Microscopy laboratories run screens overnight on an inverted microscope with a motorised stage, and someone has to stay to change the microplates. They need a benchtop microplate loader with two racks. It takes any plate from a rack, reads its barcode, sets it on the stage and later returns it. A host computer commands it over USB.

The microscope must keep its place relative to the loader. Its foot is clamped with M6 screws in two rows 229 mm apart, six to a row at 29 mm pitch. The stage holds the plate's underside 300 to 350 mm above the bench and can drive to a loading position that suits the loader. Racks are filled elsewhere and carried in one hand. If power fails or the stop circuit opens, the plate must stay held and nothing may fall.

| Target | Value |
|---|---|
| Volume | 100 a year |
| Plates | ANSI/SLAS 1, up to 19 mm high with lid |
| Capacity | 20 plates in two racks |
| Payload | 250 g |
| Full rack | 6 kg at most |
| Knock on an empty shelf | 30 N, no lasting bend |
| Any shelf to stage | 12 s at most |
| Placing error | 1 mm at most |
| Bench space, moving parts included | 950 × 700 mm, 750 mm high |
| Mass | 32 kg at most, a two-person lift |
| Supply | 230 V, 90 W |
| Environment | indoor laboratory, IP20; a spilt plate (40 ml) must not reach mains parts |
| Electrical safety | IEC 61010-1 |
| Cost | €5,000 a unit; €20,000 for all tooling |

## Design

## What the plates and the stage demand

Ten shelves a rack need a pitch that lets a lidded plate be raised over its locating lips. I raise it 6.5 mm. At a pitch of 29 mm with 1 mm sheet, 28 − 19 − 6.5 leaves 2.5 mm. Nine pitches plus the raise make 267.5 mm of lift; 290 mm between the limit sensors covers that and the stage.

Three load cases size the drives:

- **Lift:** about 3.0 kg of arm and gripper plus 0.25 kg of plate, 32 N.
- **Turn:** about 8 kg turns. Taken as if all of it lay at 150 mm, that is 0.18 kg m². Reaching 90°/s in 0.2 s takes 1.4 N m.
- **Stop:** brake and grip must hold without current.

## Reaching past the column

A turning column with a lift and a straight reach serves both racks and the stage. If the racks stand square to the reach line, no wrist is needed.

The obvious reach line is a radius. But the gripper's wrist ends 173 mm behind the plate's middle and would have to stop at the column's face, 41 mm out. The plate's far edge would then sweep at about 280 mm. I put the line 68 mm beside the axis, so the gripper draws back alongside the column. The plate's corner sweeps at 226 mm and the racks move in. The gripper's cover passes the column's front by 10 mm.

The price is a tight pass: the shelves' front lips start at 228 mm. The controller may therefore turn the column only with the slide drawn back.

## Choices weighed

| Question | Taken | Rejected | Why it loses |
|---|---|---|---|
| Turn drive | 57 mm stepper, belt 18:180 | motor direct | 1.2 × 1.5/2 × 0.71 = 0.64 N m, under 1.4 |
| Lift | belt and motor brake | self-holding screw, 2 mm lead | 100 mm/s needs 3,000 rpm from a stepper |
| Cables across the turn | three coiled ribbons | slip ring of 48 ways | 240° of travel does not earn its cost |
| Grip | spring shuts, cam opens | motor shuts | its hold is not sure without power |
| Base cover | vacuum forming | injection moulding | a tool this large would threaten the tooling budget |

## Drives against loads

**Turn.** Through 10:1 and 5% belt loss the motor gives 6 N m at peak and is rated at 4.5, against 1.4. A crossed-roller ring, 55 × 120 × 15, takes tilt and thrust in one bearing. The large pulley is also the hollow hub, so the ribbons rise through it. Their coil allows 355°, against 256° from one buffer's middle to the other's.

**Lift.** The drive is rated at 55 N against 32. The 0.4 N m brake acts through 2.5:1 on a 9.55 mm pulley radius and holds 105 N. Two blocks 46 mm apart run on a size 12 rail. With slide and plate both taken at the plate's 324 mm from the rail at full reach, 3.7 N m puts 80 N sideways on each block. The arm's weight, some 60 mm in front of the rail, adds 32 × 60 / 46 = 42 N outward. The blocks are rated at 3.72 kN. The reach motor sits at the arm's tail, on the other side of the mast from the gripper.

**Reach.** A 36-tooth wheel moves 72 mm a turn and the drive is rated at 20 N. Bringing 1.15 kg to 200 mm/s in 0.1 s takes 2.3 N.

## Holding a plate without power

The spring pulls with 17 to 20 N over plates 80 to 90 mm wide. Three hardened points bite the plate. Two stand on one side and one between them on the other, so all three bear even when the fingers bend. The plate's middle lies 7 mm in front of the foremost point, so they must also keep it from tipping. By moments the rear point holds down 0.8 N with only 4 N of grip, which needs a friction coefficient of 0.2. A rocker makes the jaws move equally, which centres the plate.

Opening is the tight case. The oval cam's steepest lever is 5 mm: 2 × 18 N × 5 mm = 0.18 N m, and about 0.21 with friction, against a rated 0.25.

Each finger's shank is 5 × 9 mm. The plate pushes it outward, off its seat, so the weakest section is across the front screw's hole: 6 × 20 × 66 / (5.6 × 5²) = 57 MPa, against a yield of about 275 MPa.

## Racks that a hand can carry

One-millimetre stainless sheet gives about 2.1 kg a rack, 4.6 kg full. Two-millimetre sheet would bring it over the 6 kg limit. Four sloping lips on each shelf locate the plate with 0.4 mm of play. The open points pass 45 mm from the middle, outside the plate's side at about 43.

The shelf's front tongue widens to 80 mm at its root. A 30 N knock on the lip at its tip gives 6 × 30 × 54 / 80 = 122 MPa, under the 215 MPa yield of 304. Three pins let a rack seat one way only, and a switch reports it.

## Materials and processes at 100 a year

| Pieces | Material | Process | What it asks |
|---|---|---|---|
| Base plate, 10 mm; rack deck | aluminium 6061-T6 | laser, drill, tap | flat parts |
| Arm, column and gripper blocks | aluminium 6061-T6 | milling | few set-ups |
| Turn housing, pulley, turntable | aluminium 6061-T6 | turning, then milling | round seats true to one axis |
| Posts and pillars | aluminium 6061-T6 | turning | stock diameters |
| Column cover, panels, trays | aluminium 5052-H32 | laser; folded where needed | one bend radius |
| Mast | aluminium 6063-T6 | sawn profile | slots as fixings |
| Racks and shelves | stainless 304 | laser, fold, rivet, weld | open corners |
| Base cover | ABS V0 | vacuum forming | 3° draft |
| Hood | ABS | injection moulding | openings that draw downward |
| Cable spool | PA12 | nylon powder printing | brass inserts |
| Cam | phosphor bronze | milling, broaching | greased rim |

The base plate is about 9.8 kg in aluminium. Steel would make it 28 kg and break the mass limit. Motors, rails, bearings, belts, supply, sensors and reader are bought.

## Mains, spills and moving cables

The supply lies under the rack deck, which is sealed round its edge with sponge. The mains inlet lies under the closed top of the base cover, and its leads run from there to the supply, away from the gap round the turntable. The rear panel and the base plate are each earthed at an M4 screw. The turntable is a dish with a 5 mm lip: 150 ml brimful, and roughly 80 to 100 ml with the column standing in it. A coaming as high as the lip surrounds the ribbons' way. But a carried plate hangs mostly over the base cover, whose opening has no raised rim: a spill there can run down the gap onto the base plate, where the supply stands on a 4 mm tray. The cover needs such a rim, which isn't in the model yet.

Two ribbons hang in a loop in the column's duct for the lift, and one rolls under the hood for the reach. Each is clamped at both ends of its flexing length and unplugs at the board beyond each clamp. The stop socket has one loop for the motors and one for the brake.

## Building it and getting back in

1. Electronics, posts and pillars go on the base plate.
2. The turn joint is built aside with its ribbons wound, then bolted down and belted.
3. The column is built on its turntable. The endless lift belt enters an open fork before the idler's axle slides in.
4. With the column's ribbons plugged in, its cover, the base cover and the rack deck go on.
5. Arm, gripper and hood follow, then the racks. Shelf positions are taught.

For service, the racks, their seats, the rack deck and five screws come off, and the base cover slides up the column as far as the arm.

## Check against the brief

| Target | Verdict |
|---|---|
| 100 a year | met by the processes chosen; only two plastic parts need forming tools |
| SLAS plates, 19 mm lidded | met, 2.5 mm left at full raise |
| 20 plates | met, 2 × 10 |
| Payload 250 g | lift met by calculation; grip to be tested, since it needs a friction coefficient of 0.2 |
| Full rack | met, about 4.6 kg by estimate |
| 30 N knock | tongue met by calculation, 122 MPa; the sheet between it and the rivets to be tested |
| 12 s | to be tested; about 8 s at running speeds, without ramps |
| 1 mm | to be tested; the turn encoder resolves 0.05 mm at the plate, but belt and mast flex add to it |
| Bench space | met, within 850 × 625 mm with the hood's sweep, 668 mm high at the top bumper |
| 32 kg | met by estimate, 28.6 kg; to be weighed |
| Clamps and stage height | met; the twelve M6 holes are in the plate, and the lift covers 300 to 350 mm |
| Barcode, USB | provided; reading to be tested |
| Stop and power loss | lift met, 105 N of brake against 32 N; the spring's hold on the plate to be tested |
| 230 V, 90 W | draw to be tested; the supply can give 108 W, so it doesn't hold the draw to 90 W, and the loads that run together have to be summed first |
| IP20, 40 ml spill | open until the base cover's opening has its rim; then to be tested |
| IEC 61010-1 | to be tested |
| Cost | not costed; vacuum forming, belts, ribbons and a hood tool without slides serve it, but the unit and both forming tools have yet to be priced |

The weak spots are the 2 mm between a swinging plate and the shelf lips, the plate's overhang in front of the grip points, the grip motor's small margin, and the ribbons' flexing life, which is untested. Before release the base cover must get its rim, the tolerances within those 2 mm must be added up, the grip tried with full plates, the grip motor tried against the stiffest spring, and the ribbons cycled.

design.py (build123d, millimetres) builds the pieces and their assembly, and ends with product, the parts list, where each made piece names the folder of its shop programs. Part 1 of 5:

FILE: design.py
"""Microplate loader: a column that turns, an arm that climbs it, a slide with a two-finger gripper, and two racks of ten plates."""

import math
from functools import cache

from build123d import *


TURN_RANGE, LIFT_RANGE, REACH_RANGE = (-70, 170), (-278, 22), (-171, 20)  # lift and reach from bumper to bumper
LIFT_HOME, LIFT_LIMITS, REACH_HOME, REACH_WORK = -268, (-273, 17), -162, (-165, 15)  # where the flags cut the sensors' beams, and the reach's working travel
HEIGHT = 660
OFFSET = 68  # the gripper's line passes the turn axis at this distance, and so do the racks' middles
SHEET, SHEET_R, TRAY_T = 2, 2, 4  # aluminium sheet, its inside bend radius, and the plate of the two trays
PIN_TIGHT, SLIP = 0.03, 0.02  # holes for pressed dowels are reamed so much under size; their mates, and keyed seats, so much over
CLINCH_HOLE = 4.2  # self-clinching nut M3
INSERT_D, INSERT_L = 4, 4  # heat-set insert M3

# ---- Base plate. Base frame: origin on the turn axis at the bench, x toward the racks
BASE_ANGLE, BED_ANGLE = 13.5, -28  # the base in the product; the microscope's bed in the base
PAD_D, PAD_H, PLATE_T = 20, 2, 10  # rubber feet
FLOOR = PAD_H + PLATE_T
PLATE_RIM = 2  # the plate stands out so far round the cover
BED_ROUNDS = [(-99, -163, -31), (-109, -219, 25), (-104, -470, 30), (297, -460, 40), (190, -345, 197), (452, -126, -140)]  # x, y, radius; hollow if negative
CLAMP_FIRST, CLAMP_PITCH, CLAMP_COUNT, CLAMP_ROWS = 58, 29, 6, (-236, -465)  # M6, for the microscope's clamps
BED_FEET, BASE_FEET = [(-95, -460), (290, -455), (120, -350), (-95, -225), (300, -250)], [(-115, 0), (100, 110), (100, -125), (300, 150), (300, -150)]

# ---- Base cover and rack deck
COVER_R, COVER_TOP, COVER_EDGE = 157, 148, 9
COVER_WALL = 3.2  # the mean: formed over a raised tool, the cover is true inside, where the posts bear, and thickest in its decks
COVER_DRAFT = 3
POD_RADIUS, POD_HALF, POD_SWEEP, POD_TOP, POD_EDGE = 307, 106, 15, 185, 5  # the raised kidney under the racks
WELL_D, POD_OPENING, COVER_RIM = 214, 92, FLOOR + 0.5  # the cover stands on its posts, just clear of the plate
COVER_POSTS = [(140, -87), (140, 87), (-50, 118)]
COVER_LUG, COVER_LUG_SCREW, BOND = (30, 25, 6, 4), POD_OPENING - 5, 0.1  # width, height, foot and back of a lug in each round end; its screw lies under the opening
DECK_HALF, DECK_T, DECK_TOP = 90, 6, 186
SEAL = (3, 5)  # sponge strip round the deck, squeezed by a third in the cover's opening
PILLARS = [(x, side * y) for x, y in ((236, 96), (324, 150)) for side in (-1, 1)]
POST_D, PILLAR_D = 14, 20

# ---- Turn drive
HTD, GT2 = (3, 0.38, 0.8, 1.15, 0.95), (2, 0.25, 0.38, 0.7, 0.55)  # HTD 3M and GT2: pitch, land and back from the pitch line, tooth height, groove radius
GROOVE_R, GROOVE_DEPTH, TIP_R = 1.02, 1.23, 0.3  # pulley groove H3M, ISO 13050
TURN_TEETH, TURN_BELT_TEETH, TURN_BELT_Z = (180, 18), 223, 121.35
RING_BORE, RING_D, RING_B, RING_RACE, RING_INNER_PCD, RING_OUTER_PCD = 55, 120, 15, 85, 65, 105  # crossed roller bearing 55 x 120 x 15
RING_Z, RING_PLAY, SPIGOT_PLAY = 90, 0.02, 0.04
HOUSING_D, HOUSING_BORE, HOUSING_LIP, HOUSING_PCD, HOUSING_RECESS = 130, 90, 4, 110, (96, 11)  # the spool's flange runs in the recess
GATE_ANGLE, GATE_WALL, GATE_NOSE, GATE_TOP = 65, 38, 6, 37  # the ribbons come in at a tangent, along a flat wall that ends in a round nose
HUB_D, HUB_BORE, HUB_PILOT, HUB_WEB = 78, 44, 4, 14  # the large pulley, from the bearing's top
RIM_Z, RIM_BORE, SPIGOT_D, SPIGOT_TOP = (11.5, 21.3), 148, 166, 25
TABLE_PCD, TABLE_BOLT_ANGLES = 157, (0, 140, 220, 300)  # uneven, so that the column goes on one way only
STOP_PIN_D, STOP_PIN_L, STOP_SWING = 5, 20, 8  # the buffers stand so many degrees beyond the range
TURN_FACE, TURN_PLATE, TURN_PLATE_T, TURN_POSTS, TURN_SLOT = 102, (84, 88), 5, (32, 36), 6
HOME_ANGLE, HOME_RADII = -60, (100, 116)  # the home sensor stands on two posts
SPOOL_D, SPOOL_FLAT, SPOOL_HEEL, SPOOL_HOLLOW, SPOOL_WALL, SPOOL_SEAT, SPOOL_PLAY = 50, 10, 5, (-7, 20), 2.5, 14, 0.3  # the hub of the coiled ribbons, which go up along its flat
SPOOL_ANGLE, SPOOL_SCREW_Z, FORMER_R = 112.5, 5.5, 15  # its screw passes between two of the bearing's; the former leads the coil onto the flat
SPOOL_FOOT, SPOOL_TONGUE, FLANGE_D, FLANGE_T, FLANGE_SCREWS = 10.5, 16.5, 93, 3, [(-6, -16), (-4, 16)]  # foot and tongue lie so far under the coil's middle

# ---- Ribbon cables, 16 ways at 1.27, of the high-flex kind
RIBBON_T, RIBBON_W = 0.9, 20.3
KEEPER, KEEPER_HOLES = (30, 8, 4), 24.5  # the screwed clamp at each end of a length that flexes
GATE_KEEPER, COIL_Z, COIL_TURNS = -45, 32, 2  # 625 of coil in the turn housing, in so many turns and a part: from tight on the spool to loose in the bore it gives 355 degrees, for 256 between the buffers
DUCT_KEEPER, TAB_KEEPER = (-18.8, 304), (-16, 28)  # the lift's loop hangs between them: x and z on the column, where one screw's tip lies over the mast's slot, and on the arm
BEAM_KEEPER, SIDE_KEEPER = (-24, 46), (-111, 46)  # the reach's loop rolls between them: y and z on the arm, and on the slide

# ---- Electronics in the base
SUPPLY_AT, SUPPLY_SIZE, SUPPLY_HOLES = (342, 0), (129, 97, 30), (105, 77)
SUPPLY_TRAY, SUPPLY_TRAY_HOLES, BASE_EARTH = (97, 170), (70, 152), (252, 134)
BOARD_AT, BOARD_SIZE, BOARD_HOLES, BOARD_T, SPACER_H = (251, 0), (76, 160), (66, 150), 1.6, 5
PLUG_X, PLUG_H = 31, 9  # the board's upright headers stand along its two long edges
PLUGS = {
    **{name: (-PLUG_X, y) for name, y in (("turn motor", -62), ("lift", -38), ("reach", -8), ("hand", 22), ("usb", 46), ("stage", 61))},
    **{name: (PLUG_X, y) for name, y in (("turn encoder", -62), ("turn home", -49), ("rack 1", -39), ("rack 2", -30), ("stop", 44), ("supply", 62))},
}
PANEL_AT, PANEL_SIZE, PANEL_FOOT, PANEL_LAP = (152, 146), (124, 80), 24, 6  # all that carries 230 V lies under the shut deck, 70 or more from the gap round the turntable
PANEL_SCREWS = [(x, -15) for x in (-56, 56)]
INLET_AT, INLET_CUT, INLET_SCREWS = (10, 40), (27.5, 47.5), 40  # IEC 60320 C14 with switch and fuse
INLET_BODY, BOOT_L, BOOT_WALL, BOOT_MOUTH = (27, 47, 24), 42, 2, (-13, 20, 10)  # the boot shrouds its terminals; the leads leave by a mouth low in the end
BOOT_STRETCH = 0.9  # its collar is moulded so much small on each side
INLET_PINS = [(-7, -11.5), (7, -11.5), (0, -15.5)]  # live, neutral, earth
USB_AT, STOP_AT, STAGE_AT, EARTH_AT = (-32, 24), (-25, 56), (-45, 56), (45, 24)
USB_D, STOP_D, STAGE_D = 20, 12, 8  # M12 for the stop loop and M8 for the stage, so that neither plug fits the other's socket

# ---- Racks. Rack frame: origin under the middle of the open front, x into the rack
RACK_ANGLES, RACK_FRONT = (-15.5, 19), 232
RACK_L, RACK_W, RACK_H, RACK_T, RACK_FLANGE = 129, 119, 319, 1, 20
SEAT_T, SEAT_INSET, EAR_X, EAR_R, EAR_SCREW = 3, 2, 122, 26, (136, -16)
RACK_Z = DECK_TOP + SEAT_T
RACK_PINS, RACK_PIN_D, RACK_PIN_TIGHT, RACK_PIN_L, RACK_SWITCH = [(45, -35), (45, 35), (85, 35)], 6, 0.03, 16, (64, 0)  # three pins, so that a rack seats one way only
SHELVES, SHELF_PITCH, SHELF_FIRST = 10, 29, 16
SHELF_RIVETS, RIVET_DROP, RIVET_HOLE = (74, 117.5), 8, 3.3
MICROPLATE = (127.76, 85.48)  # ANSI/SLAS 1
SHELF_X, SHELF_FLANGE, SHELF_NOTCH, SHELF_WINDOW, RELIEF = (46, 122), 13, (78.5, 113), ((72, 114), 64), 1.5
SHELF_ROOT, SHELF_BLEND = 80, 8  # the shelf's tongue widens toward its root, so that it bears a knock of 30 N
NEST_PLAY, NEST_BACK, NEST_ANGLE, NEST_LEG, NEST_NOSE = 0.4, 123.5, 60, 3, 4  # a plate drops between four sloping lips, 3 high, which lead it in from 2 off
NEST_X, NEST_W, NEST_ENDS = (NEST_BACK - MICROPLATE[0] - NEST_PLAY, NEST_BACK), MICROPLATE[1] + NEST_PLAY, (48, 80)  # the lips' roots, and the widths of the front and the rear one
PICK_REACH, PICK_CLEAR, PICK_RAISE = -7, 1, 6.5  # the reach at a shelf; the fingers pass so high above it, and raise the plate so far to draw it out
BACK_RIVETS = [(side * 49.5, 28 + 87 * k) for side in (-1, 1) for k in range(4)]
HANDLE_D, HANDLE_SPAN, HANDLE_H, HANDLE_R = 8, 96, 29, 12

# ---- Turntable and column. Column frame: origin on the turntable's top
TABLE_Z, TABLE_D, TABLE_T, TABLE_SKIRT, LIP_W, LIP_H = 140, 206, 10, 2, 5, 5
DUCT_WAY, DUCT_WAY_R, COAMING = ((-28, 0), (66, 79)), 4.5, 2  # the ribbons' way, in a coaming as high as the lip: the dish holds 100 ml, and a plate 40 at most
COLUMN_H = HEIGHT - TABLE_Z
COLUMN_X, COLUMN_Y, COLUMN_MOUTH, COLUMN_LUGS = (-36, 4), (-41, 90), -7, (50, 485)
MAST_X, MAST_Y, MAST_FOOT = (-18, 2), (1, 41), 48  # T-slot profile 20 x 40, slot 6
MAST_CORES = [(sum(MAST_X) / 2, MAST_Y[0] + y) for y in (10, 30)]
T_SLOT = [(3.1, 0), (3.1, 1.8), (5.5, 1.8), (5.5, 3.5), (3, 6.1)]  # half width, depth
CAP_T, CAP_H, CAP_POCKET, CAP_SCREWS = 6, 28, (-5, -28, 77), [(y, z) for y in (-33.5, 82.5) for z in (-8, -21)]
MAST_L = COLUMN_H - CAP_T - MAST_FOOT
STAY_X, STAY_Y, STAY_H = (-46, -36), (-59, 70), 52  # the plate behind the column's foot
STAY_BOLTS, STAY_SCREWS, SKIRT_SCREWS = (-44, -10, 30), [(y, 40) for y in (11, 31)], [(-30, z) for z in (15, 42)]
PULLEY_WINDOW, FOOT_NOTCH = ((46, 80), (7, 39)), ((-2, 66), (-10, 51))
DUCT_X, DUCT_Y, DUCT_Z, DUCT_SCREWS = -33.5, 73, (60, 490), (75, 345, 465)
COLUMN_BOARD_AT, COLUMN_BOARD_SIZE, COLUMN_BOARD_HOLES = (67, 87), (40, 70), [(15, -20), (15, 30), (-1, 9)]  # inside the duct
COLUMN_PLUGS = {"lift": (-4.5, -29), "lift motor": (-11, -19.7), "brake": (1, -19.7), "reach": (-4.5, -11.5), "reach out": (-4.5, -1), "hand": (-4.5, 18.5), "hand out": (-4.5, 29),
                "low limit": (15, -29.3), "lift encoder": (15, -9), "lift home": (15, 3), "top limit": (15, 14)}
BOX_X, BOX_Y, BOX_H, BOX_GATE = (4.5, 71), (-37, 66), 52, (16, 6, 7)  # the motor's cable leaves by the gate: its middle, width and height
LUG_X, LUG_T, LUG_STEP, LUG_SCREWS, HEAD_SINK = (22, 46), 10, (34, 36), [(40, z) for z in (18, 42)], 3.5
RAIL_Y, LIFT_RAIL_Z, STRIP = MAST_CORES[0][1], 290.5, (8, 3)

# ---- Lift drive but for the long belt
SHAFT_X, SHAFT_Z, SHAFT_D, SHAFT_Y, SHAFT_FLAT, COLLAR_D = -20, 23, 8, (-20.5, 62), 0.5, 10
SHAFT_BEARING, SHAFT_FLANGE, SEAT_TIGHT, SHAFT_FLATS = (8, 16, 5), (18, 1.1), 0.01, [(-9, -1), (42.5, 50.5)]  # F688 in an N7 seat
LIFT_TEETH, LIFT_BELT_TEETH, LIFT_BELT_Y = (20, 20), 330, -14.35
STEP_TEETH, STEP_BELT_TEETH, STEP_BELT_Y = (40, 16), 72, 55.85
LIFT_FACE, LIFT_PLATE = 35, (44, 6, 46)
FORK_W, FORK_GAP, FORK_Z, FORK_THROAT, AXLE_D, AXLE_L, AXLE_SCREW = 14, 15, (-6, 20), 13, 5, 28, 11.5
FORK_Y = (CAP_POCKET[1] + 0.1, MAST_Y[0] - 0.1)  # it slides between the cap and the mast
SENSOR, SENSOR_SLOT, SENSOR_FOOT, SENSOR_HOLES = (13.4, 6, 12), (6, 5.5), (9, 3), (8, 6)  #: its fork, the slot's width and floor, its foot, and its holes' pitch and place
FLAG_T, FLAG_BLADE, FLAG_FOOT, FLAG_HOLES = 1, (32, 9.5), (11, 16), (7, 8)  # it runs right through a sensor's slot
LIMIT_Y, LIFT_FLAG_Z = 53, -16
LEAD_HOLE_Z, LEAD_GROMMET, LEAD_CLIPS, CLIP = 464, (12, 8, 16, 2), (428, 340, 240, 150), (8, 2.8, 1.7)  # the top limit's lead goes through the duct panel and down its inside, away from the ribbons' slot
TRIP_X, TRIP_FOOT, TRIP_T, TRIP_SCREWS, LEDGE = (-30, 2), 52, 4, (65, 100), ((-7.5, 2), (-17, 1), 8)
BUMPER_D, BUMPER_H = 6, 2

# ---- Arm. Arm frame: origin on the turn axis, level with the reach rail
ARM_Z = 544
LIFT_BLOCKS = (-8, 38)
CARRIAGE_X, CARRIAGE_Y, CARRIAGE_Z, CARRIAGE_SINK = (18, 24), (-40, 84), (-23, 61), 4
ARM_BOLTS, ARM_DOWELS = [(y, z) for y in (-33, 40) for z in (30, 52)], [(y, 41) for y in (-33, 40)]
CLAMP_Y, CLAMP_Z, CLAMP_BOLTS, CLAMP_SHANK = (-25.3, -3.4), (18, 64), (28, 54), -6
GRIP_Z, GRIP_T, GRIP_SCREWS = (18, 48), 10, [(LIFT_BELT_Y + y, z) for y in (-7.6, 7.6) for z in (24, 42)]  # the lift belt's toothed jaw
TONGUE_T, TONGUE_Y, TONGUE_Z = 2, (-17, -9.5), 2  # under that jaw, the flag for the lift's home
CABLE_WAY, TAB_SCREWS, TAB_X, TAB_Y, TAB_Z = ((58, 80), (37, 55)), [(74, z) for z in (10, 28)], -32, (68, 86), (2, 36)
BEAM_X, BEAM_Y, BEAM_Z = (24, 32), (-183, 141), (-22, 62)
BEAM_WINDOWS, WINDOW_Z = [(-148, -102), (-92, -46), (-14, 27), (94, 128)], (30, 50)
ARM_BOARD_AT, ARM_BOARD_SIZE, ARM_BOARD_HOLES = (111, 61), (58, 38), [(-25, -9), (25, -9)]
ARM_PLUGS = {"reach": (-5, -11.5), "hand": (-5, 0), "hand out": (-5, 11.5), "reach motor": (19, 13), "reach encoder": (19, 6), "reach home": (19, -0.5)}
REACH_RAIL_Y, REACH_BELT_X, IDLER_Y, IDLER_SLOT = -29, 37, -175, 4
REACH_TEETH, REACH_BELT_TEETH = (36, 36), 330
MOUNT_X, MOUNT_HALF, MOUNT_Z, MOUNT_POCKET, MOUNT_SLOT, MOUNT_WEB = (32, 57), 21, (-29, 25), 30, 25.6, 5  # the belt passes over the wheel's flange in the pocket
TRAY_X, TRAY_Y, TRAY_SCREWS = (24, 92), (-162, 58), (-152, -97, -12, 52)
BUFFER_D, BUFFER_H, BUFFER_Z = 10, 10, 19.5

# ---- Hood
HOOD_HALF, HOOD_Y, HOOD_BOTTOM, HOOD_DRAFT, HOOD_WALL, NOSE_R, CORNER_R = 60, (-201, 164), -37, 3.5, 2.5, 34, 4
SHOULDER_Z, RIDGE_Z, RIDGE_HALF, NOSE_START, NOSE_SWEEP = 94, 102, (46, 39), -60, 305
NOTCH_Z, NOTCH_Y, NOTCH_X, SKIRT_Z, SKIRT_STEP = 28, 19, 69.5, (-18, -30), (37, -1)
COLUMN_GAP, COLUMN_GAP_X, SENSOR_GAP, SENSOR_GAP_X = (-44, 93), 17, 26, 20  # the shoulder is notched to pass the limit sensors by 6
HOOD_SCREW_X, HOOD_SCREWS, BOSS_D = 58, [(-139, 15), (-93, 25), (48, 25)], 12.5  # along the arm, and the standoff under each
BOSS_FLOOR, TRAY_TOP = 3, BEAM_Z[1] + TRAY_T

# ---- Slide, in the arm frame
SLIDE_Y, SLIDE_X, SLIDE_BOTTOM, REACH_BLOCKS, TOOTH_LUG = (-135, -75), (42, 54), -13, (-126, -84), (33, 6, 11)
SLIDE_LIP, REACH_FLAG = 1.5, (44, -92)  # the lip under the two blocks levels the slide
BRIDGE_TOP, BRIDGE_END, BRIDGE_BOLTS, BRIDGE_SINK, BRIDGE_DOWELS = 29, (-146, -102), (-110, -100), 8, [(46, y) for y in REACH_BLOCKS]
SIDE_X, SIDE_Y, SIDE_Z, SIDE_KNEE = (109, 115), (-155, -64), (-65, 34), (-101, -28)
SIDE_SEAT, SIDE_HORN = 1.5, (-121, 62)  # bridge and wrist lie so deep in grooves of the side plate; its horn takes the ribbon's clamp
SIDE_BOLTS, HAND_BOLTS = [(y, 20) for y in (-138, -110)], [(y, -39) for y in (-147, -132)]
HAND_BOARD_AT, HAND_BOARD_SIZE, HAND_BOARD_HOLES = (-94, -46), (54, 34), 44
HAND_PLUGS = {"hand": (0, -10.5), "grip motor": (-9, 12), "reader": (9, 12), "plate sensor": (-9, 5), "jaw sensor": (2, 5)}

# ---- Gripper. Hand frame: origin where the cam's axis meets the chassis' front
HAND_Y, HAND_Z = -197, -56
HAND_OUTLINE = [(21, -17), (21, -13), (31, -13), (31, -3), (41, 10), (54, 10), (54, 31)]  # right half
HAND_DEPTH, HAND_FRONT, HAND_WALL, CHASSIS_T = 31, 3, 2, 4
HAND_SCREWS = [(side * x, z) for x, z in ((8, 27.5), (25, -9.8)) for side in (-1, 1)]
HAND_RIB_HALF, HAND_RIB_Z = 12, 24.5  # the cover's rib for its two upper screws stands 0.5 clear of the runners and of the link's swing
WRIST_X, WRIST_L, WRIST_Z, WRIST_SCREWS = (29, SIDE_X[0] + SIDE_SEAT - OFFSET), 68, (3, 31), [(35, z) for z in (13.5, 26.5)]
WRIST_DOWELS = [(33, 6.5), (35, 20)]
SADDLE_AT, SADDLE_HOLES, SADDLE_T = (27, 17), 20, 1  # holds the reader's cable on the wrist
JAW_RAIL_Z, JAW_BLOCK, JAW_PLATE, JAW_BAR, JAW_KNUCKLE, FINGER_SEAT = 20, 29.5, (17, 28.5, 4), (6, 1.5), (31, 25), 2
LINK_Z, LINK_ARM, LINK_SIZE, LINK_PIVOT, LINK_PIN, LINK_PLAY = 13.5, 6.5, (8, 20, 3.6), (4, 16), 3, 0.1  # the rocker that makes the jaws move alike
HALL_AT, HALL_D, HALL_L, HALL_GAP, MAGNET = (-19, -2), 5, 20, 2.5, (5, 2)  # reads the left jaw's opening; at this gap the field rises over the whole stroke
CAM_LOW, CAM_HIGH, CAM_Y, CAM_SHAFT, CAM_FLAT, CAM_PLAY = 5, 10, (-6.5, -1), 4, 3.5, 0.04
SPRING_X, SPRING_Y, SPRING_D, SPRING_WIRE, NECK_D, SPRING_PIN_L = 26.5, -22.5, 7.5, 1, 1.5, 16  # 17 to 20 N on a plate
HOOK_X = SPRING_X + (NECK_D + SPRING_WIRE) / 2  # the hooks pass behind the necks of the pins
GEAR_D, GEAR_BOSS, GEAR_PCD = 22, 12, 17
GRIP_GAP, PAD, FINGER_T = 84, (40, 8, 2), 5
FINGER_X = GRIP_GAP / 2 + PAD[2]
FINGER_OUTLINE = [(-3, -6), (-3, 3), (-73, 3), (-78, -2), (-78, -12), (-93, -12), (-97, -16), (-97, -29), (-57, -29), (-57, -21), (-62, -21), (-62, -6)]
FINGER_ROOT = [z for _, z in FINGER_OUTLINE[:2]]  # its shank lies in a seat of the jaw
FINGER_SCREWS, FINGER_NOTCH, PAD_AT, PAD_SCREWS = [(y, -1.5) for y in (-20, -8)], (-78.5, -12.5), (-77, -25), (-78, -66)
POINT_Y, POINT_PROUD, POINT_L = {1: (-94, -60), -1: (-86,)}, 2, 8  # two points on the right and one between them on the left: all three bear, however the fingers bend
EYE_SIZE, EYE_Z, EYE_SCREWS, EYE_LEAD = (10, 6, 35), -22, (-9, 9), (-13.5, 9.5)  # plate sensor
READER_AT, READER_SIZE, READER_TILT, READER_SCREWS = (23, 18, 51), (36, 44, 23), 20, (-8, 10)
BRACKET_SCREWS, BRACKET_Z, BRACKET_T = (-37.5, -22.5), (15.5, 24), 3

# ---- Bought units
# rail: width, height, waist, hole pitch, screw, counterbore and its depth, length, holes; block: top, gap, width, length, hole pitches, thread depth
LIFT_RAIL, LIFT_BLOCK = (12, 8, 9.8, 25, 3, 6, 4.5, 420, 17), (13, 3, 27, 45.4, (20, 20), 3.5)  # MGN12H
REACH_RAIL, REACH_BLOCK = (9, 6.5, 7.4, 20, 3, 6, 3.5, 264, 13), (10, 2, 20, 28.9, (10, 15), 3)  # MGN9C
JAW_RAIL, JAW_RUNNER = (7, 4.8, 5.8, 15, 2, 4.2, 2.3, 100, 7), (8, 1.5, 17, 30.8, (13, 12), 2.5)  # MGN7H
NEMA17, NEMA23 = (42.3, 31, 22, 2, 5, 24), (56.4, 47.14, 38.1, 1.6, 6.35, 21)  # side, hole pitch, pilot and its height, shaft and its length
TURN_MOTOR_L, LIFT_MOTOR_L, REACH_MOTOR_L, BRAKE_L, ENCODER_L = 56, 40, 48, 18, 8
PITCHES = {2: 0.4, 2.5: 0.45, 3: 0.5, 4: 0.7, 5: 0.8, 6: 1, 8: 1}
CLEARANCE = {2: 2.4, 2.5: 2.9, 3: 3.4, 4: 4.5, 5: 5.5, 6: 6.6}
CAP_HEADS, BUTTON_HEADS = {2: 3.8, 2.5: 4.5, 3: 5.5, 4: 7, 5: 8.5, 6: 10}, {3: 5.7, 4: 7.6, 5: 9.5}
KEYS = {2: 1.5, 2.5: 2, 3: 2.5, 4: 3, 5: 4, 6: 5}
NUTS = {3: (5.5, 2.4), 4: (7, 3.2)}

UP, DOWN, RIGHT, LEFT, BACK, FRONT = (0, 0, 1), (0, 0, -1), (1, 0, 0), (-1, 0, 0), (0, 1, 0), (0, -1, 0)
STANDING, HANGING = (Align.CENTER, Align.CENTER, Align.MIN), (Align.CENTER, Align.CENTER, Align.MAX)
CUT = Mode.SUBTRACT


# ======== Places and common features
def at(point, way=UP, x=None):
    return Location(Plane(point, x_dir=x, z_dir=way))


def turned(x, y, angle):
    a = math.radians(angle)
    return x * math.cos(a) - y * math.sin(a), x * math.sin(a) + y * math.cos(a)


def ring(pcd, count, start=0):
    return [turned(pcd / 2, 0, start + 360 * k / count) for k in range(count)]


def grid(across, along, x=0, y=0):
    return [(x + i * across / 2, y + j * along / 2) for i in (-1, 1) for j in (-1, 1)]


def on_x(x, spots):
    return [(x, y, z) for y, z in spots]


def on_y(y, spots):
    return [(x, y, z) for x, z in spots]


def on_z(z, spots):
    return [(x, y, z) for x, y in spots]


def mid(pair):
    return (pair[0] + pair[1]) / 2


def span(pair):
    return pair[1] - pair[0]


def about(middle, size):
    return middle - size / 2, middle + size / 2


def block(xs, ys, zs, mode=Mode.ADD):
    with Locations((min(xs), min(ys), min(zs))):
        Box(abs(span(xs)), abs(span(ys)), abs(span(zs)), align=Align.MIN, mode=mode)


def boss(points, way, d, height):
    with Locations(*[at(p, way) for p in points]):
        Cylinder(d / 2, height, align=STANDING)


def hole(points, way, d, depth):
    """Round holes in a face that looks along way."""
    with Locations(*[at(p, way) for p in points]):
        Cylinder(d / 2, depth, align=HANGING, mode=CUT)


def countersink(points, way, d, mouth):
    with Locations(*[at(p, way) for p in points]):
        Cone(d / 2, mouth / 2, (mouth - d) / 2, align=HANGING, mode=CUT)


def sunk(points, way, m, depth):
    """Holes for countersunk screws, ISO 10642."""
    hole(points, way, CLEARANCE[m], depth)
    countersink(points, way, CLEARANCE[m], 2.24 * m + 0.2)


def counterbored(points, way, m, depth, sink):
    hole(points, way, CLEARANCE[m], depth)
    hole(points, way, round(2 * CAP_HEADS[m] + 1.4) / 2, sink)


def blind(points, way, d, depth):
    """Drilled holes that end in the drill's point."""
    hole(points, way, d, depth)
    with Locations(*[at(Vector(p) - Vector(way) * depth, -Vector(way)) for p in points]):
        Cone(d / 2, 0, 0.3 * d, align=STANDING, mode=CUT)


def tapped(points, way, m, depth):
    """Blind threads, drilled three pitches deeper."""
    blind(points, way, m - PITCHES[m], depth + 3 * PITCHES[m])
    hole(points, way, m, depth)


def reamed(points, way, d, depth):
    hole(points, way, d, depth)
    countersink(points, way, d, d + 0.6)


def dowel_holes(points, way, d, depth):
    """Blind, and reamed to a slip fit."""
    blind(points, way, d - 0.2, depth + 0.5)
    reamed(points, way, d + SLIP, depth)


def wrapped(rounds):
    """The face inside a band laid anticlockwise round circles (x, y, radius); a negative radius is a hollow, 0 a corner."""
    headings = []
    for (x0, y0, r0), (x1, y1, r1) in zip(rounds, rounds[1:] + rounds[:1]):
        lean = (r1 - r0) / math.hypot(x1 - x0, y1 - y0)
        headings.append(math.atan2(y1 - y0, x1 - x0) - (math.asin(lean) if abs(lean) < 1 - 1e-9 else math.copysign(math.pi / 2, lean)))
    edges = []
    for k, (x, y, r) in enumerate(rounds):
        sweep = (headings[k] - headings[k - 1]) % math.tau - math.tau * (r < 0)
        first, middle, last = [Vector(x + r * math.sin(a), y - r * math.cos(a)) for a in (headings[k - 1] + sweep * f for f in (0, 0.5, 1))]
        if r:
            edges.append(Edge.make_three_point_arc(first, middle, last))
        x1, y1, r1 = rounds[(k + 1) % len(rounds)]
        following = Vector(x1 + r1 * math.sin(headings[k]), y1 - r1 * math.cos(headings[k]))
        if (following - last).length > 1e-5:
            edges.append(Edge.make_line(last, following))
    return Face(Wire(edges))


def folded(line, t=SHEET, r=SHEET_R):
    """The section of sheet that is folded square: line is its outside, and the metal lies to the left."""
    line = [Vector(p) for p in line]
    ways = [(b - a).normalized() for a, b in zip(line, line[1:])]
    left = [Vector(-w.Y, w.X) for w in ways]
    outer, inner = [], []
    for p, a, b, la, lb in zip(line[1:], ways, ways[1:], left, left[1:]):
        inward = a.cross(b).Z > 0
        centre = p + (la + lb) * (r + t if inward else -r)
        outer.append((centre.X, centre.Y, r + t if inward else -r))
        inner.insert(0, (centre.X, centre.Y, -r if inward else r + t))
    corners = [(p.X, p.Y, 0) for p in (line[-1], line[-1] + left[-1] * t, line[0] + left[0] * t, line[0])]
    return wrapped(outer + corners[:2] + inner + corners[2:])


def upturned(angle, length, t):
    """The section of a tab that leaves the sheet (its top on y = 0) at x = 0, and is bent up by angle at a radius of one thickness."""
    inner, outer = ([Vector(0, t) + Vector(turned(0, -r, angle * f)) for f in (0, 0.5, 1)] for r in (t, 2 * t))
    leg = Vector(turned(length, 0, angle))
    straight = Wire.make_polygon([outer[2], outer[2] + leg, inner[2] + leg, inner[2]], close=False)
    return Face(Wire([Edge.make_three_point_arc(*outer), *straight.edges(), Edge.make_three_point_arc(*inner), Edge.make_line(inner[0], outer[0])]))


def rounded(xs, ys, r):
    return wrapped([(x, y, r) for x, y in ((xs[0] + r, ys[0] + r), (xs[1] - r, ys[0] + r), (xs[1] - r, ys[1] - r), (xs[0] + r, ys[1] - r))])


def polygon(points):
    return Face(Wire.make_polygon(points))


def along_x(face, xs, mode=Mode.ADD):
    """Extrudes a face drawn in y and z."""
    extrude(Plane.YZ.offset(xs[0]) * face, amount=span(xs), dir=RIGHT, mode=mode)


def along_y(face, ys, mode=Mode.ADD):
    """Extrudes a face drawn in x and z."""
    extrude(Plane.XZ.offset(-ys[0]) * face, amount=span(ys), dir=BACK, mode=mode)


def along_z(face, zs, mode=Mode.ADD):
    extrude(Plane.XY.offset(zs[0]) * face, amount=span(zs), dir=UP, mode=mode)


def spun(profile):
    """Revolves a profile of (radius, z) about z."""
    revolve(Plane.XZ * polygon(profile), Axis.Z)


# ======== Toothed belts: pulley 1 at the origin, pulley 2 on +x
def pitch_radius(form, teeth):
    return form[0] * teeth / math.tau


@cache
def centres(form, teeth, belt_teeth):
    """The distance at which a belt of stock length lies taut on its two pulleys."""
    r1, r2 = (pitch_radius(form, n) for n in teeth)
    c = form[0] * belt_teeth / 2
    for _ in range(40):
        a = math.asin((r1 - r2) / c)
        c -= (2 * c * math.cos(a) + math.pi * (r1 + r2) + 2 * a * (r1 - r2) - form[0] * belt_teeth) / 2
    return c


def on_belt(belt, s, h):
    """The point s along the belt, clockwise from the top of pulley 1, and h outside the pitch line."""
    r1, r2 = (pitch_radius(belt[0], n) for n in belt[1])
    c = centres(*belt)
    a = math.asin((r1 - r2) / c)
    run, wrap = c * math.cos(a), r2 * (math.pi - 2 * a)
    if s < run:
        return turned(s, r1 + h, -math.degrees(a))
    if s < run + wrap:
        x, y = turned(0, r2 + h, -math.degrees(a + (s - run) / r2))
        return c + x, y
    if s < 2 * run + wrap:
        return turned(2 * run + wrap - s, -r1 - h, math.degrees(a))
    return turned(0, -r1 - h, math.degrees(a - (s - 2 * run - wrap) / r1))


def mesh_angle(belt, which):
    """Where a tooth of the belt lies in pulley 1 or 2."""
    pitch, c = belt[0][0], centres(*belt)
    r1, r2 = (pitch_radius(belt[0], n) for n in belt[1])
    s = (belt[2] - 0.5) * pitch if which == 1 else (math.ceil(math.sqrt(c * c - (r1 - r2) ** 2) / pitch) + 0.5) * pitch
    x, y = on_belt(belt, s, 0)
    return math.degrees(math.atan2(y, x - c * (which - 1)))


def tooth_grooves(form, teeth, start):
    """Centres of a bought pulley's grooves, which are drawn plain round"""
    return ring(2 * (pitch_radius(form, teeth) - form[1] - form[3] - 0.1 + form[4]), teeth, start)


TURN_BELT, LIFT_BELT = (HTD, TURN_TEETH, TURN_BELT_TEETH), (HTD, LIFT_TEETH, LIFT_BELT_TEETH)
STEP_BELT, REACH_BELT = (HTD, STEP_TEETH, STEP_BELT_TEETH), (GT2, REACH_TEETH, REACH_BELT_TEETH)
TURN_MOTOR_X = centres(*TURN_BELT)
LIFT_MOTOR_X = SHAFT_X + round(centres(*STEP_BELT))
IDLER_Z = SHAFT_Z + round(centres(*LIFT_BELT))
REACH_MOTOR_Y = IDLER_Y + round(centres(*REACH_BELT))
LIFT_RUN = SHAFT_X + pitch_radius(HTD, LIFT_TEETH[0])  # pitch line of the run that carries the arm
REACH_RUN = pitch_radius(GT2, REACH_TEETH[0])
RIM_D = 2 * (pitch_radius(HTD, TURN_TEETH[0]) - HTD[1])
TURN_MESH = BASE_ANGLE + mesh_angle(TURN_BELT, 1)
BRIDGE_BOTTOM = round(REACH_RUN + GT2[2], 2)
BRIDGE_Z = (BRIDGE_BOTTOM - 0.1, BRIDGE_TOP)  # it squeezes the belt by 0.1
GRIP_FACE = round(LIFT_RUN - HTD[1], 2)
STROKE = CAM_HIGH - CAM_LOW
FORMER = (SPOOL_FLAT - FORMER_R, -math.sqrt((SPOOL_D / 2 - FORMER_R) ** 2 - (SPOOL_FLAT - FORMER_R) ** 2))  # its middle: it touches the spool's round and its flat
SPOOL_SHOULDER, SPOOL_KEEPER = RING_Z + RING_B - HUB_PILOT - COIL_Z, round(FORMER[1]) + 1 + KEEPER[1] / 2

# ======== Frames and shared hole patterns
BASE, COLUMN, CAP = Rot(0, 0, BASE_ANGLE), Pos(0, 0, TABLE_Z), Pos(0, 0, HEIGHT)
ARM = Pos(0, 0, ARM_Z)
HAND = ARM * Pos(OFFSET, HAND_Y, HAND_Z)
RACKS = [Rot(0, 0, angle) * Pos(RACK_FRONT, OFFSET, RACK_Z) for angle in RACK_ANGLES]
PANEL = BASE * Pos(*PANEL_AT, FLOOR)
GATE, SPOOL = Rot(0, 0, GATE_ANGLE), Pos(0, 0, COIL_Z) * Rot(0, 0, SPOOL_ANGLE)
POD_ENDS = [Pos(*turned(POD_RADIUS, 0, side * POD_SWEEP)) * Rot(0, 0, 90 - 90 * side) for side in (-1, 1)]
READER = Pos(READER_AT) * Rot(READER_TILT, 0, 0)
COLUMN_BOARD = at((MAST_X[1] - SHEET - SPACER_H, *COLUMN_BOARD_AT), LEFT, FRONT)
ARM_BOARD = at((BEAM_X[1] + SPACER_H, *ARM_BOARD_AT), RIGHT, BACK)
FLAGS = [at((CARRIAGE_X[0], LIMIT_Y + FLAG_T / 2, LIFT_FLAG_Z), LEFT, FRONT), Pos(*REACH_FLAG, BRIDGE_TOP)]  # on the carriage and on the bridge
SENSORS = [  # the lift's home, low limit and top limit on the column, and the reach's home on the arm
    at((GRIP_FACE - GRIP_T + TONGUE_T / 2, MAST_Y[0] - TRIP_T, ARM_Z - TABLE_Z + TONGUE_Z + LIFT_HOME), FRONT, RIGHT),
    at((MAST_X[1], LIMIT_Y, ARM_Z - TABLE_Z + LIFT_FLAG_Z + LIFT_LIMITS[0]), RIGHT, BACK),
    at((MAST_X[1], LIMIT_Y, ARM_Z - TABLE_Z + LIFT_FLAG_Z + FLAG_BLADE[0] + LIFT_LIMITS[1]), RIGHT, FRONT),
    at((REACH_FLAG[0] + FLAG_T / 2, REACH_FLAG[1] + FLAG_BLADE[0] - REACH_HOME, MOUNT_Z[1]), UP, LEFT),
]
KEEPERS = [  # on turn housing, duct panel, cable tab, beam, side plate and spool, each in that piece's frame
    GATE * at((GATE_WALL, GATE_KEEPER, COIL_Z - FLOOR), RIGHT, UP),
    at((DUCT_KEEPER[0], MAST_Y[1] + SHEET, DUCT_KEEPER[1]), BACK, RIGHT),
    at((TAB_KEEPER[0], TAB_Y[1] - SHEET, TAB_KEEPER[1]), FRONT, RIGHT),
    at((BEAM_X[1], *BEAM_KEEPER), RIGHT, UP),
    at((SIDE_X[0], *SIDE_KEEPER), LEFT, UP),
    at((SPOOL_FLAT, SPOOL_KEEPER, 0), RIGHT, UP),
]


def rail_holes(rail):
    return [(k - (rail[8] - 1) / 2) * rail[3] for k in range(rail[8])]


def within(frame, spots, z=0):
    """Where spots of a mounted part lie on the piece that carries it."""
    return [tuple((frame * Pos(x, y, z)).position) for x, y in spots]


def under_racks(spots):
    """Spots of the rack frame, under both racks, in the base frame."""
    return [turned(RACK_FRONT + x, OFFSET + y, angle - BASE_ANGLE) for angle in RACK_ANGLES for x, y in spots]


MOTOR_POSTS = grid(2 * TURN_POSTS[0], 2 * TURN_POSTS[1], round(TURN_MOTOR_X))
STOP_POSTS = [turned(TABLE_PCD / 2, 0, angle) for angle in (TURN_RANGE[0] - STOP_SWING, TURN_RANGE[1] + STOP_SWING)]
HOME_POSTS = [turned(r, 0, HOME_ANGLE) for r in HOME_RADII]
DRIVE_POSTS = MOTOR_POSTS + STOP_POSTS + HOME_POSTS
HOUSING_BOLTS, HOUSING_DOWELS = ring(HOUSING_PCD, 4), [turned(HOUSING_PCD / 2, 0, angle) for angle in (135, 305)]  # uneven, so that the gate faces the controller
COVER_LUG_BOLTS = [within(end, [(0, COVER_LUG_SCREW)])[0][:2] for end in POD_ENDS]
SUPPLY_BOLTS, SUPPLY_TRAY_BOLTS, BOARD_BOLTS = grid(*SUPPLY_HOLES[::-1], *SUPPLY_AT), grid(*SUPPLY_TRAY_HOLES, *SUPPLY_AT), grid(*BOARD_HOLES, *BOARD_AT)
PANEL_GAP_X, PANEL_GAP_H = about(PANEL_AT[0], PANEL_SIZE[0] - 2 * PANEL_LAP), PANEL_SIZE[1] - PANEL_LAP
PANEL_BOLTS = [(PANEL_AT[0] + x, PANEL_AT[1] + y) for x, y in PANEL_SCREWS]
TABLE_BOLTS, STOP_PIN = [turned(TABLE_PCD / 2, 0, angle) for angle in TABLE_BOLT_ANGLES], turned(TABLE_PCD / 2, 0, BASE_ANGLE)
STAY_FEET, LUG_FEET = [(mid(STAY_X), y) for y in STAY_BOLTS], [(mid(LUG_X) + x, BOX_Y[0] - LUG_T / 2) for x in (-6, 6)]
LIFT_PLATE_FEET = [(LIFT_MOTOR_X + x, LIFT_FACE + LIFT_PLATE[1] / 2) for x in (-8, 8)]
LIFT_MOTOR_BOLTS = grid(NEMA17[1], NEMA17[1], LIFT_MOTOR_X, SHAFT_Z)
REACH_MOTOR_BOLTS = grid(NEMA17[1], NEMA17[1], REACH_MOTOR_Y)
LIFT_BLOCK_BOLTS = [p for z in LIFT_BLOCKS for p in grid(*LIFT_BLOCK[4][::-1], RAIL_Y, z)]
REACH_BLOCK_BOLTS = [p for y in REACH_BLOCKS for p in grid(*REACH_BLOCK[4], y)]
JAW_BOLTS = grid(*JAW_RUNNER[4], JAW_BLOCK, JAW_RAIL_Z)
POINTS = [(y, PAD_AT[1]) for ys in POINT_Y.values() for y in ys]
LINK_PINS = {side: (-side * STROKE / 2, LINK_Z - side * LINK_ARM) for side in (1, -1)}
LINK_SWING = math.degrees(math.atan2(STROKE / 2, LINK_ARM))  # to either side of upright
SADDLE_BOLTS = [(SADDLE_AT[0], z) for z in about(SADDLE_AT[1], SADDLE_HOLES)]
HANDLE_FEET = [(x, 0) for x in about(RACK_L / 2, HANDLE_SPAN)]
SIDE_RIVETS = [(x, SHELF_FIRST - RIVET_DROP + k * SHELF_PITCH) for k in range(SHELVES) for x in SHELF_RIVETS]
SENSOR_BOLTS = [(x, -SENSOR_HOLES[1]) for x in about(0, SENSOR_HOLES[0])]
FLAG_BOLTS = [(FLAG_HOLES[0], y) for y in about(FLAG_FOOT[1] / 2, FLAG_HOLES[1])]
KEEPER_BOLTS = [(x, 0) for x in about(0, KEEPER_HOLES)]
SPOOL_INSERTS = [  # for the clamp, the flange and the screw through the pulley's hub
    *[(point, RIGHT) for point in within(KEEPERS[5], KEEPER_BOLTS)],
    *[(point, DOWN) for point in on_z(-SPOOL_FOOT, FLANGE_SCREWS)],
    (((SPOOL_PLAY - HUB_BORE) / 2, 0, SPOOL_SHOULDER + HUB_PILOT + SPOOL_SCREW_Z), LEFT),
]
SPOOL_SCREW = (*turned(-HUB_D / 2, 0, SPOOL_ANGLE), SPOOL_SCREW_Z), (*turned(-1, 0, SPOOL_ANGLE), 0)  # on the pulley, and the way that its head looks
BUFFER_Y = SLIDE_Y[0] - REACH_RANGE[1] - BUFFER_D / 2
LEDGE_TOP = ARM_Z - TABLE_Z + CLAMP_Z[0] + LIFT_RANGE[0] - BUMPER_H
HAND_BOARD_BOLTS = [(y, HAND_BOARD_AT[1]) for y in about(HAND_BOARD_AT[0], HAND_BOARD_HOLES)]
READER_BOLTS = [tuple(c + d for c, d in zip(READER_AT[1:], turned(y, 0, READER_TILT))) for y in READER_SCREWS]


# ======== Base
def kidney(half):
    """The outline of the rack end, half wide about its middle circle."""
    near, far = [turned(POD_RADIUS, 0, side * POD_SWEEP) for side in (-1, 1)]
    return wrapped([(*near, half), (0, 0, POD_RADIUS + half), (*far, half), (0, 0, half - POD_RADIUS)])


def make_base_plate():
    near, far = [turned(POD_RADIUS, 0, side * POD_SWEEP) for side in (-1, 1)]
    half = POD_HALF + PLATE_RIM
    bed = [(*turned(x, y, BED_ANGLE), r) for x, y, r in BED_ROUNDS]
    clamps = [turned(CLAMP_FIRST + k * CLAMP_PITCH, y, BED_ANGLE) for y in CLAMP_ROWS for k in range(CLAMP_COUNT)]
    with BuildPart() as plate:
        along_z(wrapped([*bed, (*near, half), (0, 0, POD_RADIUS + half), (*far, half), (0, 0, COVER_R + PLATE_RIM)]), (0, PLATE_T))
        hole(on_z(PLATE_T, clamps), UP, 6, PLATE_T)
        # Fixings under the cover
        hole(on_z(PLATE_T, BOARD_BOLTS), UP, 3, PLATE_T)
        hole(on_z(PLATE_T, PANEL_BOLTS + SUPPLY_TRAY_BOLTS + COVER_LUG_BOLTS + [BASE_EARTH]), UP, 4, PLATE_T)
        reamed(on_z(PLATE_T, HOUSING_DOWELS), UP, 5 - PIN_TIGHT, PLATE_T)
        sunk(on_z(0, DRIVE_POSTS + COVER_POSTS), DOWN, 4, PLATE_T)
        sunk(on_z(0, HOUSING_BOLTS + PILLARS), DOWN, 5, PLATE_T)
    return plate.part


@cache
def cover_body(wall, skirt=0):
    """The cover's outside, or the room inside it; its rim lies on z = 0, and skirt carries it on below."""
    inset, foot = wall - skirt * math.tan(math.radians(COVER_DRAFT)), Plane.XY.offset(-skirt)
    r = COVER_R - inset
    with BuildPart() as deck:
        extrude(foot * wrapped([(0, 0, r), (POD_RADIUS - 30, 40 - r, 40), (POD_RADIUS - 30, r - 40, 40)]), amount=skirt + COVER_TOP - COVER_RIM - wall, dir=UP, taper=COVER_DRAFT)
        fillet(deck.edges().group_by(Axis.Z)[-1], COVER_EDGE - wall)
    with BuildPart() as pod:
        extrude(foot * kidney(POD_HALF - inset), amount=skirt + POD_TOP - COVER_RIM - wall, dir=UP, taper=COVER_DRAFT)
        fillet(pod.edges().group_by(Axis.Z)[-1], POD_EDGE - wall)
    with BuildPart() as body:
        add([deck.part, pod.part])
        fillet(body.edges(Select.NEW).filter_by(lambda e: e.center().Z > 1), POD_EDGE + wall)
    return body.part


def make_base_cover():
    """With the rack deck and its five screws off, it slides up the column and opens the turn drive."""
    deck, top = COVER_TOP - COVER_RIM, POD_TOP - COVER_RIM
    with BuildPart() as cover:
        add(cover_body(0))
        add(cover_body(COVER_WALL), mode=CUT)
        hole([(0, 0, deck)], UP, WELL_D, COVER_WALL)
        along_z(kidney(POD_OPENING), (top - 2 * COVER_WALL, top), CUT)
        hole(on_z(deck, COVER_POSTS), UP, 5, COVER_WALL)
        block(PANEL_GAP_X, (PANEL_AT[1], COVER_R), (0, PANEL_GAP_H), CUT)  # for the rear panel
    return cover.part


def make_cover_lug():
    """About the axis of a round end of the cover. Bonded to the wall while the cover stands on its posts, it holds the rack end down."""
    (wide, high, foot, back), toe, wall = COVER_LUG, COVER_LUG_SCREW - 7, POD_HALF - COVER_WALL - BOND
    top = wall - high * math.tan(math.radians(COVER_DRAFT))
    with BuildPart() as lug:
        spun([(toe, 0), (wall, 0), (top, high), (top - back, high), (top - back, foot + 2), (top - back - 2, foot), (toe, foot)])
        block(about(0, wide), (0, POD_HALF), (0, high), Mode.INTERSECT)
        hole([(0, COVER_LUG_SCREW, foot)], UP, 5, foot)
    return lug.part


def post(d, length, m):
    with BuildPart() as bar:
        Cylinder(d / 2, length, align=STANDING)
        chamfer(bar.edges().filter_by(GeomType.CIRCLE), 0.5)
        tapped([(0, 0, 0)], DOWN, m, 3 * m)
        tapped([(0, 0, length)], UP, m, 3 * m)
    return bar.part


def make_drive_post():
    return post(POST_D, TURN_FACE - FLOOR, 4)


def make_cover_post():
    return post(POST_D, COVER_TOP - COVER_WALL - FLOOR, 4)


def make_deck_pillar():
    return post(PILLAR_D, DECK_TOP - DECK_T - FLOOR, 5)

def make_rack_deck():
    with BuildPart() as deck:
        along_z(kidney(DECK_HALF), (0, DECK_T))
        hole(on_z(DECK_T, under_racks([EAR_SCREW])), UP, 4, DECK_T)
        sunk(on_z(DECK_T, PILLARS), UP, 5, DECK_T)
        # Under the seats
        reamed(on_z(DECK_T, under_racks(RACK_PINS)), UP, RACK_PIN_D, DECK_T)
        hole(on_z(DECK_T, under_racks([RACK_SWITCH])), UP, 8, DECK_T)
    return deck.part


def make_rack_seat():
    with BuildPart() as seat:
        with BuildSketch() as plan:
            add(rounded((SEAT_INSET, RACK_L - SEAT_INSET), about(0, RACK_W - 2 * SEAT_INSET), 4))
            with Locations((EAR_X, 0)):
                Circle(EAR_R)
            fillet(plan.vertices().filter_by(lambda v: abs(v.Y) < EAR_R and abs(v.X - RACK_L + SEAT_INSET) < 0.1), 4)
        extrude(amount=SEAT_T)
        hole([(*EAR_SCREW, SEAT_T)], UP, CLEARANCE[4], SEAT_T)
        hole(on_z(SEAT_T, RACK_PINS), UP, RACK_PIN_D + 0.3, SEAT_T)
        hole([(*RACK_SWITCH, SEAT_T)], UP, 10, SEAT_T)
    return seat.part


def make_rack_pin():
    r = (RACK_PIN_D + RACK_PIN_TIGHT) / 2
    with BuildPart() as pin:
        spun([(0, 0), (r - 0.3, 0), (r, 0.8), (r, RACK_PIN_L - 4), (r - 1.5, RACK_PIN_L), (0, RACK_PIN_L)])
    return pin.part


def make_rear_panel():
    """Left bare, so that its earth stud bears on metal."""
    w, h = PANEL_SIZE
    with BuildPart() as panel:
        along_x(folded([(-PANEL_FOOT, 0), (0, 0), (0, h)]), about(0, w))
        hole(on_z(SHEET, PANEL_SCREWS), UP, CLEARANCE[4], SHEET)
        along_y(rounded(about(INLET_AT[0], INLET_CUT[0]), about(INLET_AT[1], INLET_CUT[1]), 1), (-SHEET, 0), CUT)
        hole(on_y(0, [(x, INLET_AT[1]) for x in about(INLET_AT[0], INLET_SCREWS)]), BACK, CLEARANCE[3], SHEET)
        hole(on_y(0, [USB_AT]), BACK, USB_D + 0.3, SHEET)
        hole(on_y(0, [STOP_AT]), BACK, STOP_D + 0.3, SHEET)
        hole(on_y(0, [STAGE_AT]), BACK, STAGE_D + 0.3, SHEET)
        hole(on_y(0, [EARTH_AT]), BACK, CLEARANCE[4], SHEET)
    return panel.part


def make_supply_tray():
    """The supply is screwed to it from below, and comes out with it through the rack deck's opening."""
    with BuildPart() as tray:
        along_z(rounded(about(0, SUPPLY_TRAY[0]), about(0, SUPPLY_TRAY[1]), 8), (0, TRAY_T))
        sunk(on_z(0, grid(*SUPPLY_HOLES[::-1])), DOWN, 3, TRAY_T)
        hole(on_z(TRAY_T, grid(*SUPPLY_TRAY_HOLES)), UP, CLEARANCE[4], TRAY_T)
    return tray.part


def bare_board(size, holes):
    with BuildPart() as board:
        along_z(rounded(about(0, size[0]), about(0, size[1]), 2), (0, BOARD_T))
        hole(on_z(BOARD_T, holes), UP, 3.2, BOARD_T)
    return board.part


def make_controller_board():
    return bare_board(BOARD_SIZE, grid(*BOARD_HOLES))


# ======== Turn joint
def ribbon_gate():
    """The housing's bore, and the gate that is cut from its wall."""
    bore, out = HOUSING_BORE / 2, HOUSING_D
    lip, nose = (math.sqrt((bore + GATE_NOSE) ** 2 - side**2) for side in (GATE_NOSE, GATE_WALL - GATE_NOSE))
    return GATE * wrapped([(out, -out, 0), (out, 0, 0), (lip, GATE_NOSE, -GATE_NOSE), (0, 0, bore), (GATE_WALL - GATE_NOSE, -nose, -GATE_NOSE), (GATE_WALL, -out, 0)])


def make_turn_housing():
    """The wound spool goes in from below, and its outer tail into the gate, which is open at the foot."""
    seat, r, bore, fit = RING_Z - FLOOR, HOUSING_D / 2, HOUSING_BORE / 2, (RING_D + RING_PLAY) / 2
    top, recess, step = seat + HOUSING_LIP, HOUSING_RECESS[0] / 2, HOUSING_RECESS[1]
    with BuildPart() as housing:
        spun([(recess + 0.5, 0), (r - 0.5, 0), (r, 0.5), (r, top - 0.5), (r - 0.5, top), (fit + 0.8, top), (fit, top - 0.8), (fit, seat), (bore + 0.5, seat), (bore, seat - 0.5),
              (bore, step + 0.5), (bore + 0.5, step), (recess, step), (recess, 0.5)])
        along_z(ribbon_gate(), (0, GATE_TOP), CUT)
        tapped(on_z(seat, ring(RING_OUTER_PCD, 8, 22.5)), UP, 5, 13)
        tapped(on_z(0, HOUSING_BOLTS), DOWN, 5, 13)
        blind(on_z(0, HOUSING_DOWELS), DOWN, 5.1, 8)
        tapped(within(KEEPERS[0], KEEPER_BOLTS), (*turned(1, 0, GATE_ANGLE), 0), 3, 7.5)
    return housing.part


def turn_teeth():
    """The large pulley's toothed outline: round grooves that flare out through the tip radii."""
    bottom, tips = RIM_D / 2 - GROOVE_DEPTH + GROOVE_R, RIM_D / 2 - TIP_R
    flank = math.degrees(math.acos((bottom**2 + tips**2 - (GROOVE_R + TIP_R) ** 2) / (2 * bottom * tips)))
    groove = [(tips, -flank, TIP_R), (bottom, 0, -GROOVE_R), (tips, flank, TIP_R)]
    return wrapped([(*turned(radius, 0, TURN_MESH + 360 * k / TURN_TEETH[0] + angle), r) for k in range(TURN_TEETH[0]) for radius, angle, r in groove])


def make_turn_pulley():
    bore, pilot, hub, rim, spigot = HUB_BORE / 2, (RING_BORE - RING_PLAY) / 2, HUB_D / 2, RIM_D / 2 + 1, (SPIGOT_D - SPIGOT_PLAY) / 2
    with BuildPart() as pulley:
        spun([(bore + 1, -HUB_PILOT), (pilot - 0.5, -HUB_PILOT), (pilot, 0.5 - HUB_PILOT), (pilot, 0), (hub, 0), (hub, RIM_Z[0]), (rim, RIM_Z[0]), (rim, RIM_Z[1]), (spigot, RIM_Z[1]),
              (spigot, SPIGOT_TOP - 0.5), (spigot - 0.5, SPIGOT_TOP), (RIM_BORE / 2, SPIGOT_TOP), (RIM_BORE / 2, HUB_WEB), (bore + 3, HUB_WEB), (bore, HUB_WEB - 3), (bore, 1 - HUB_PILOT)])
        along_z(turn_teeth(), (-HUB_PILOT, SPIGOT_TOP), Mode.INTERSECT)
        hole(on_z(HUB_WEB, ring(RING_INNER_PCD, 8)), UP, CLEARANCE[5], HUB_WEB)
        hole(on_z(SPIGOT_TOP, TABLE_BOLTS), UP, 4, SPIGOT_TOP)
        reamed([(*STOP_PIN, SPIGOT_TOP)], UP, STOP_PIN_D - PIN_TIGHT, SPIGOT_TOP)
        sunk(SPOOL_SCREW[:1], SPOOL_SCREW[1], 3, HUB_D / 2)
    return pulley.part
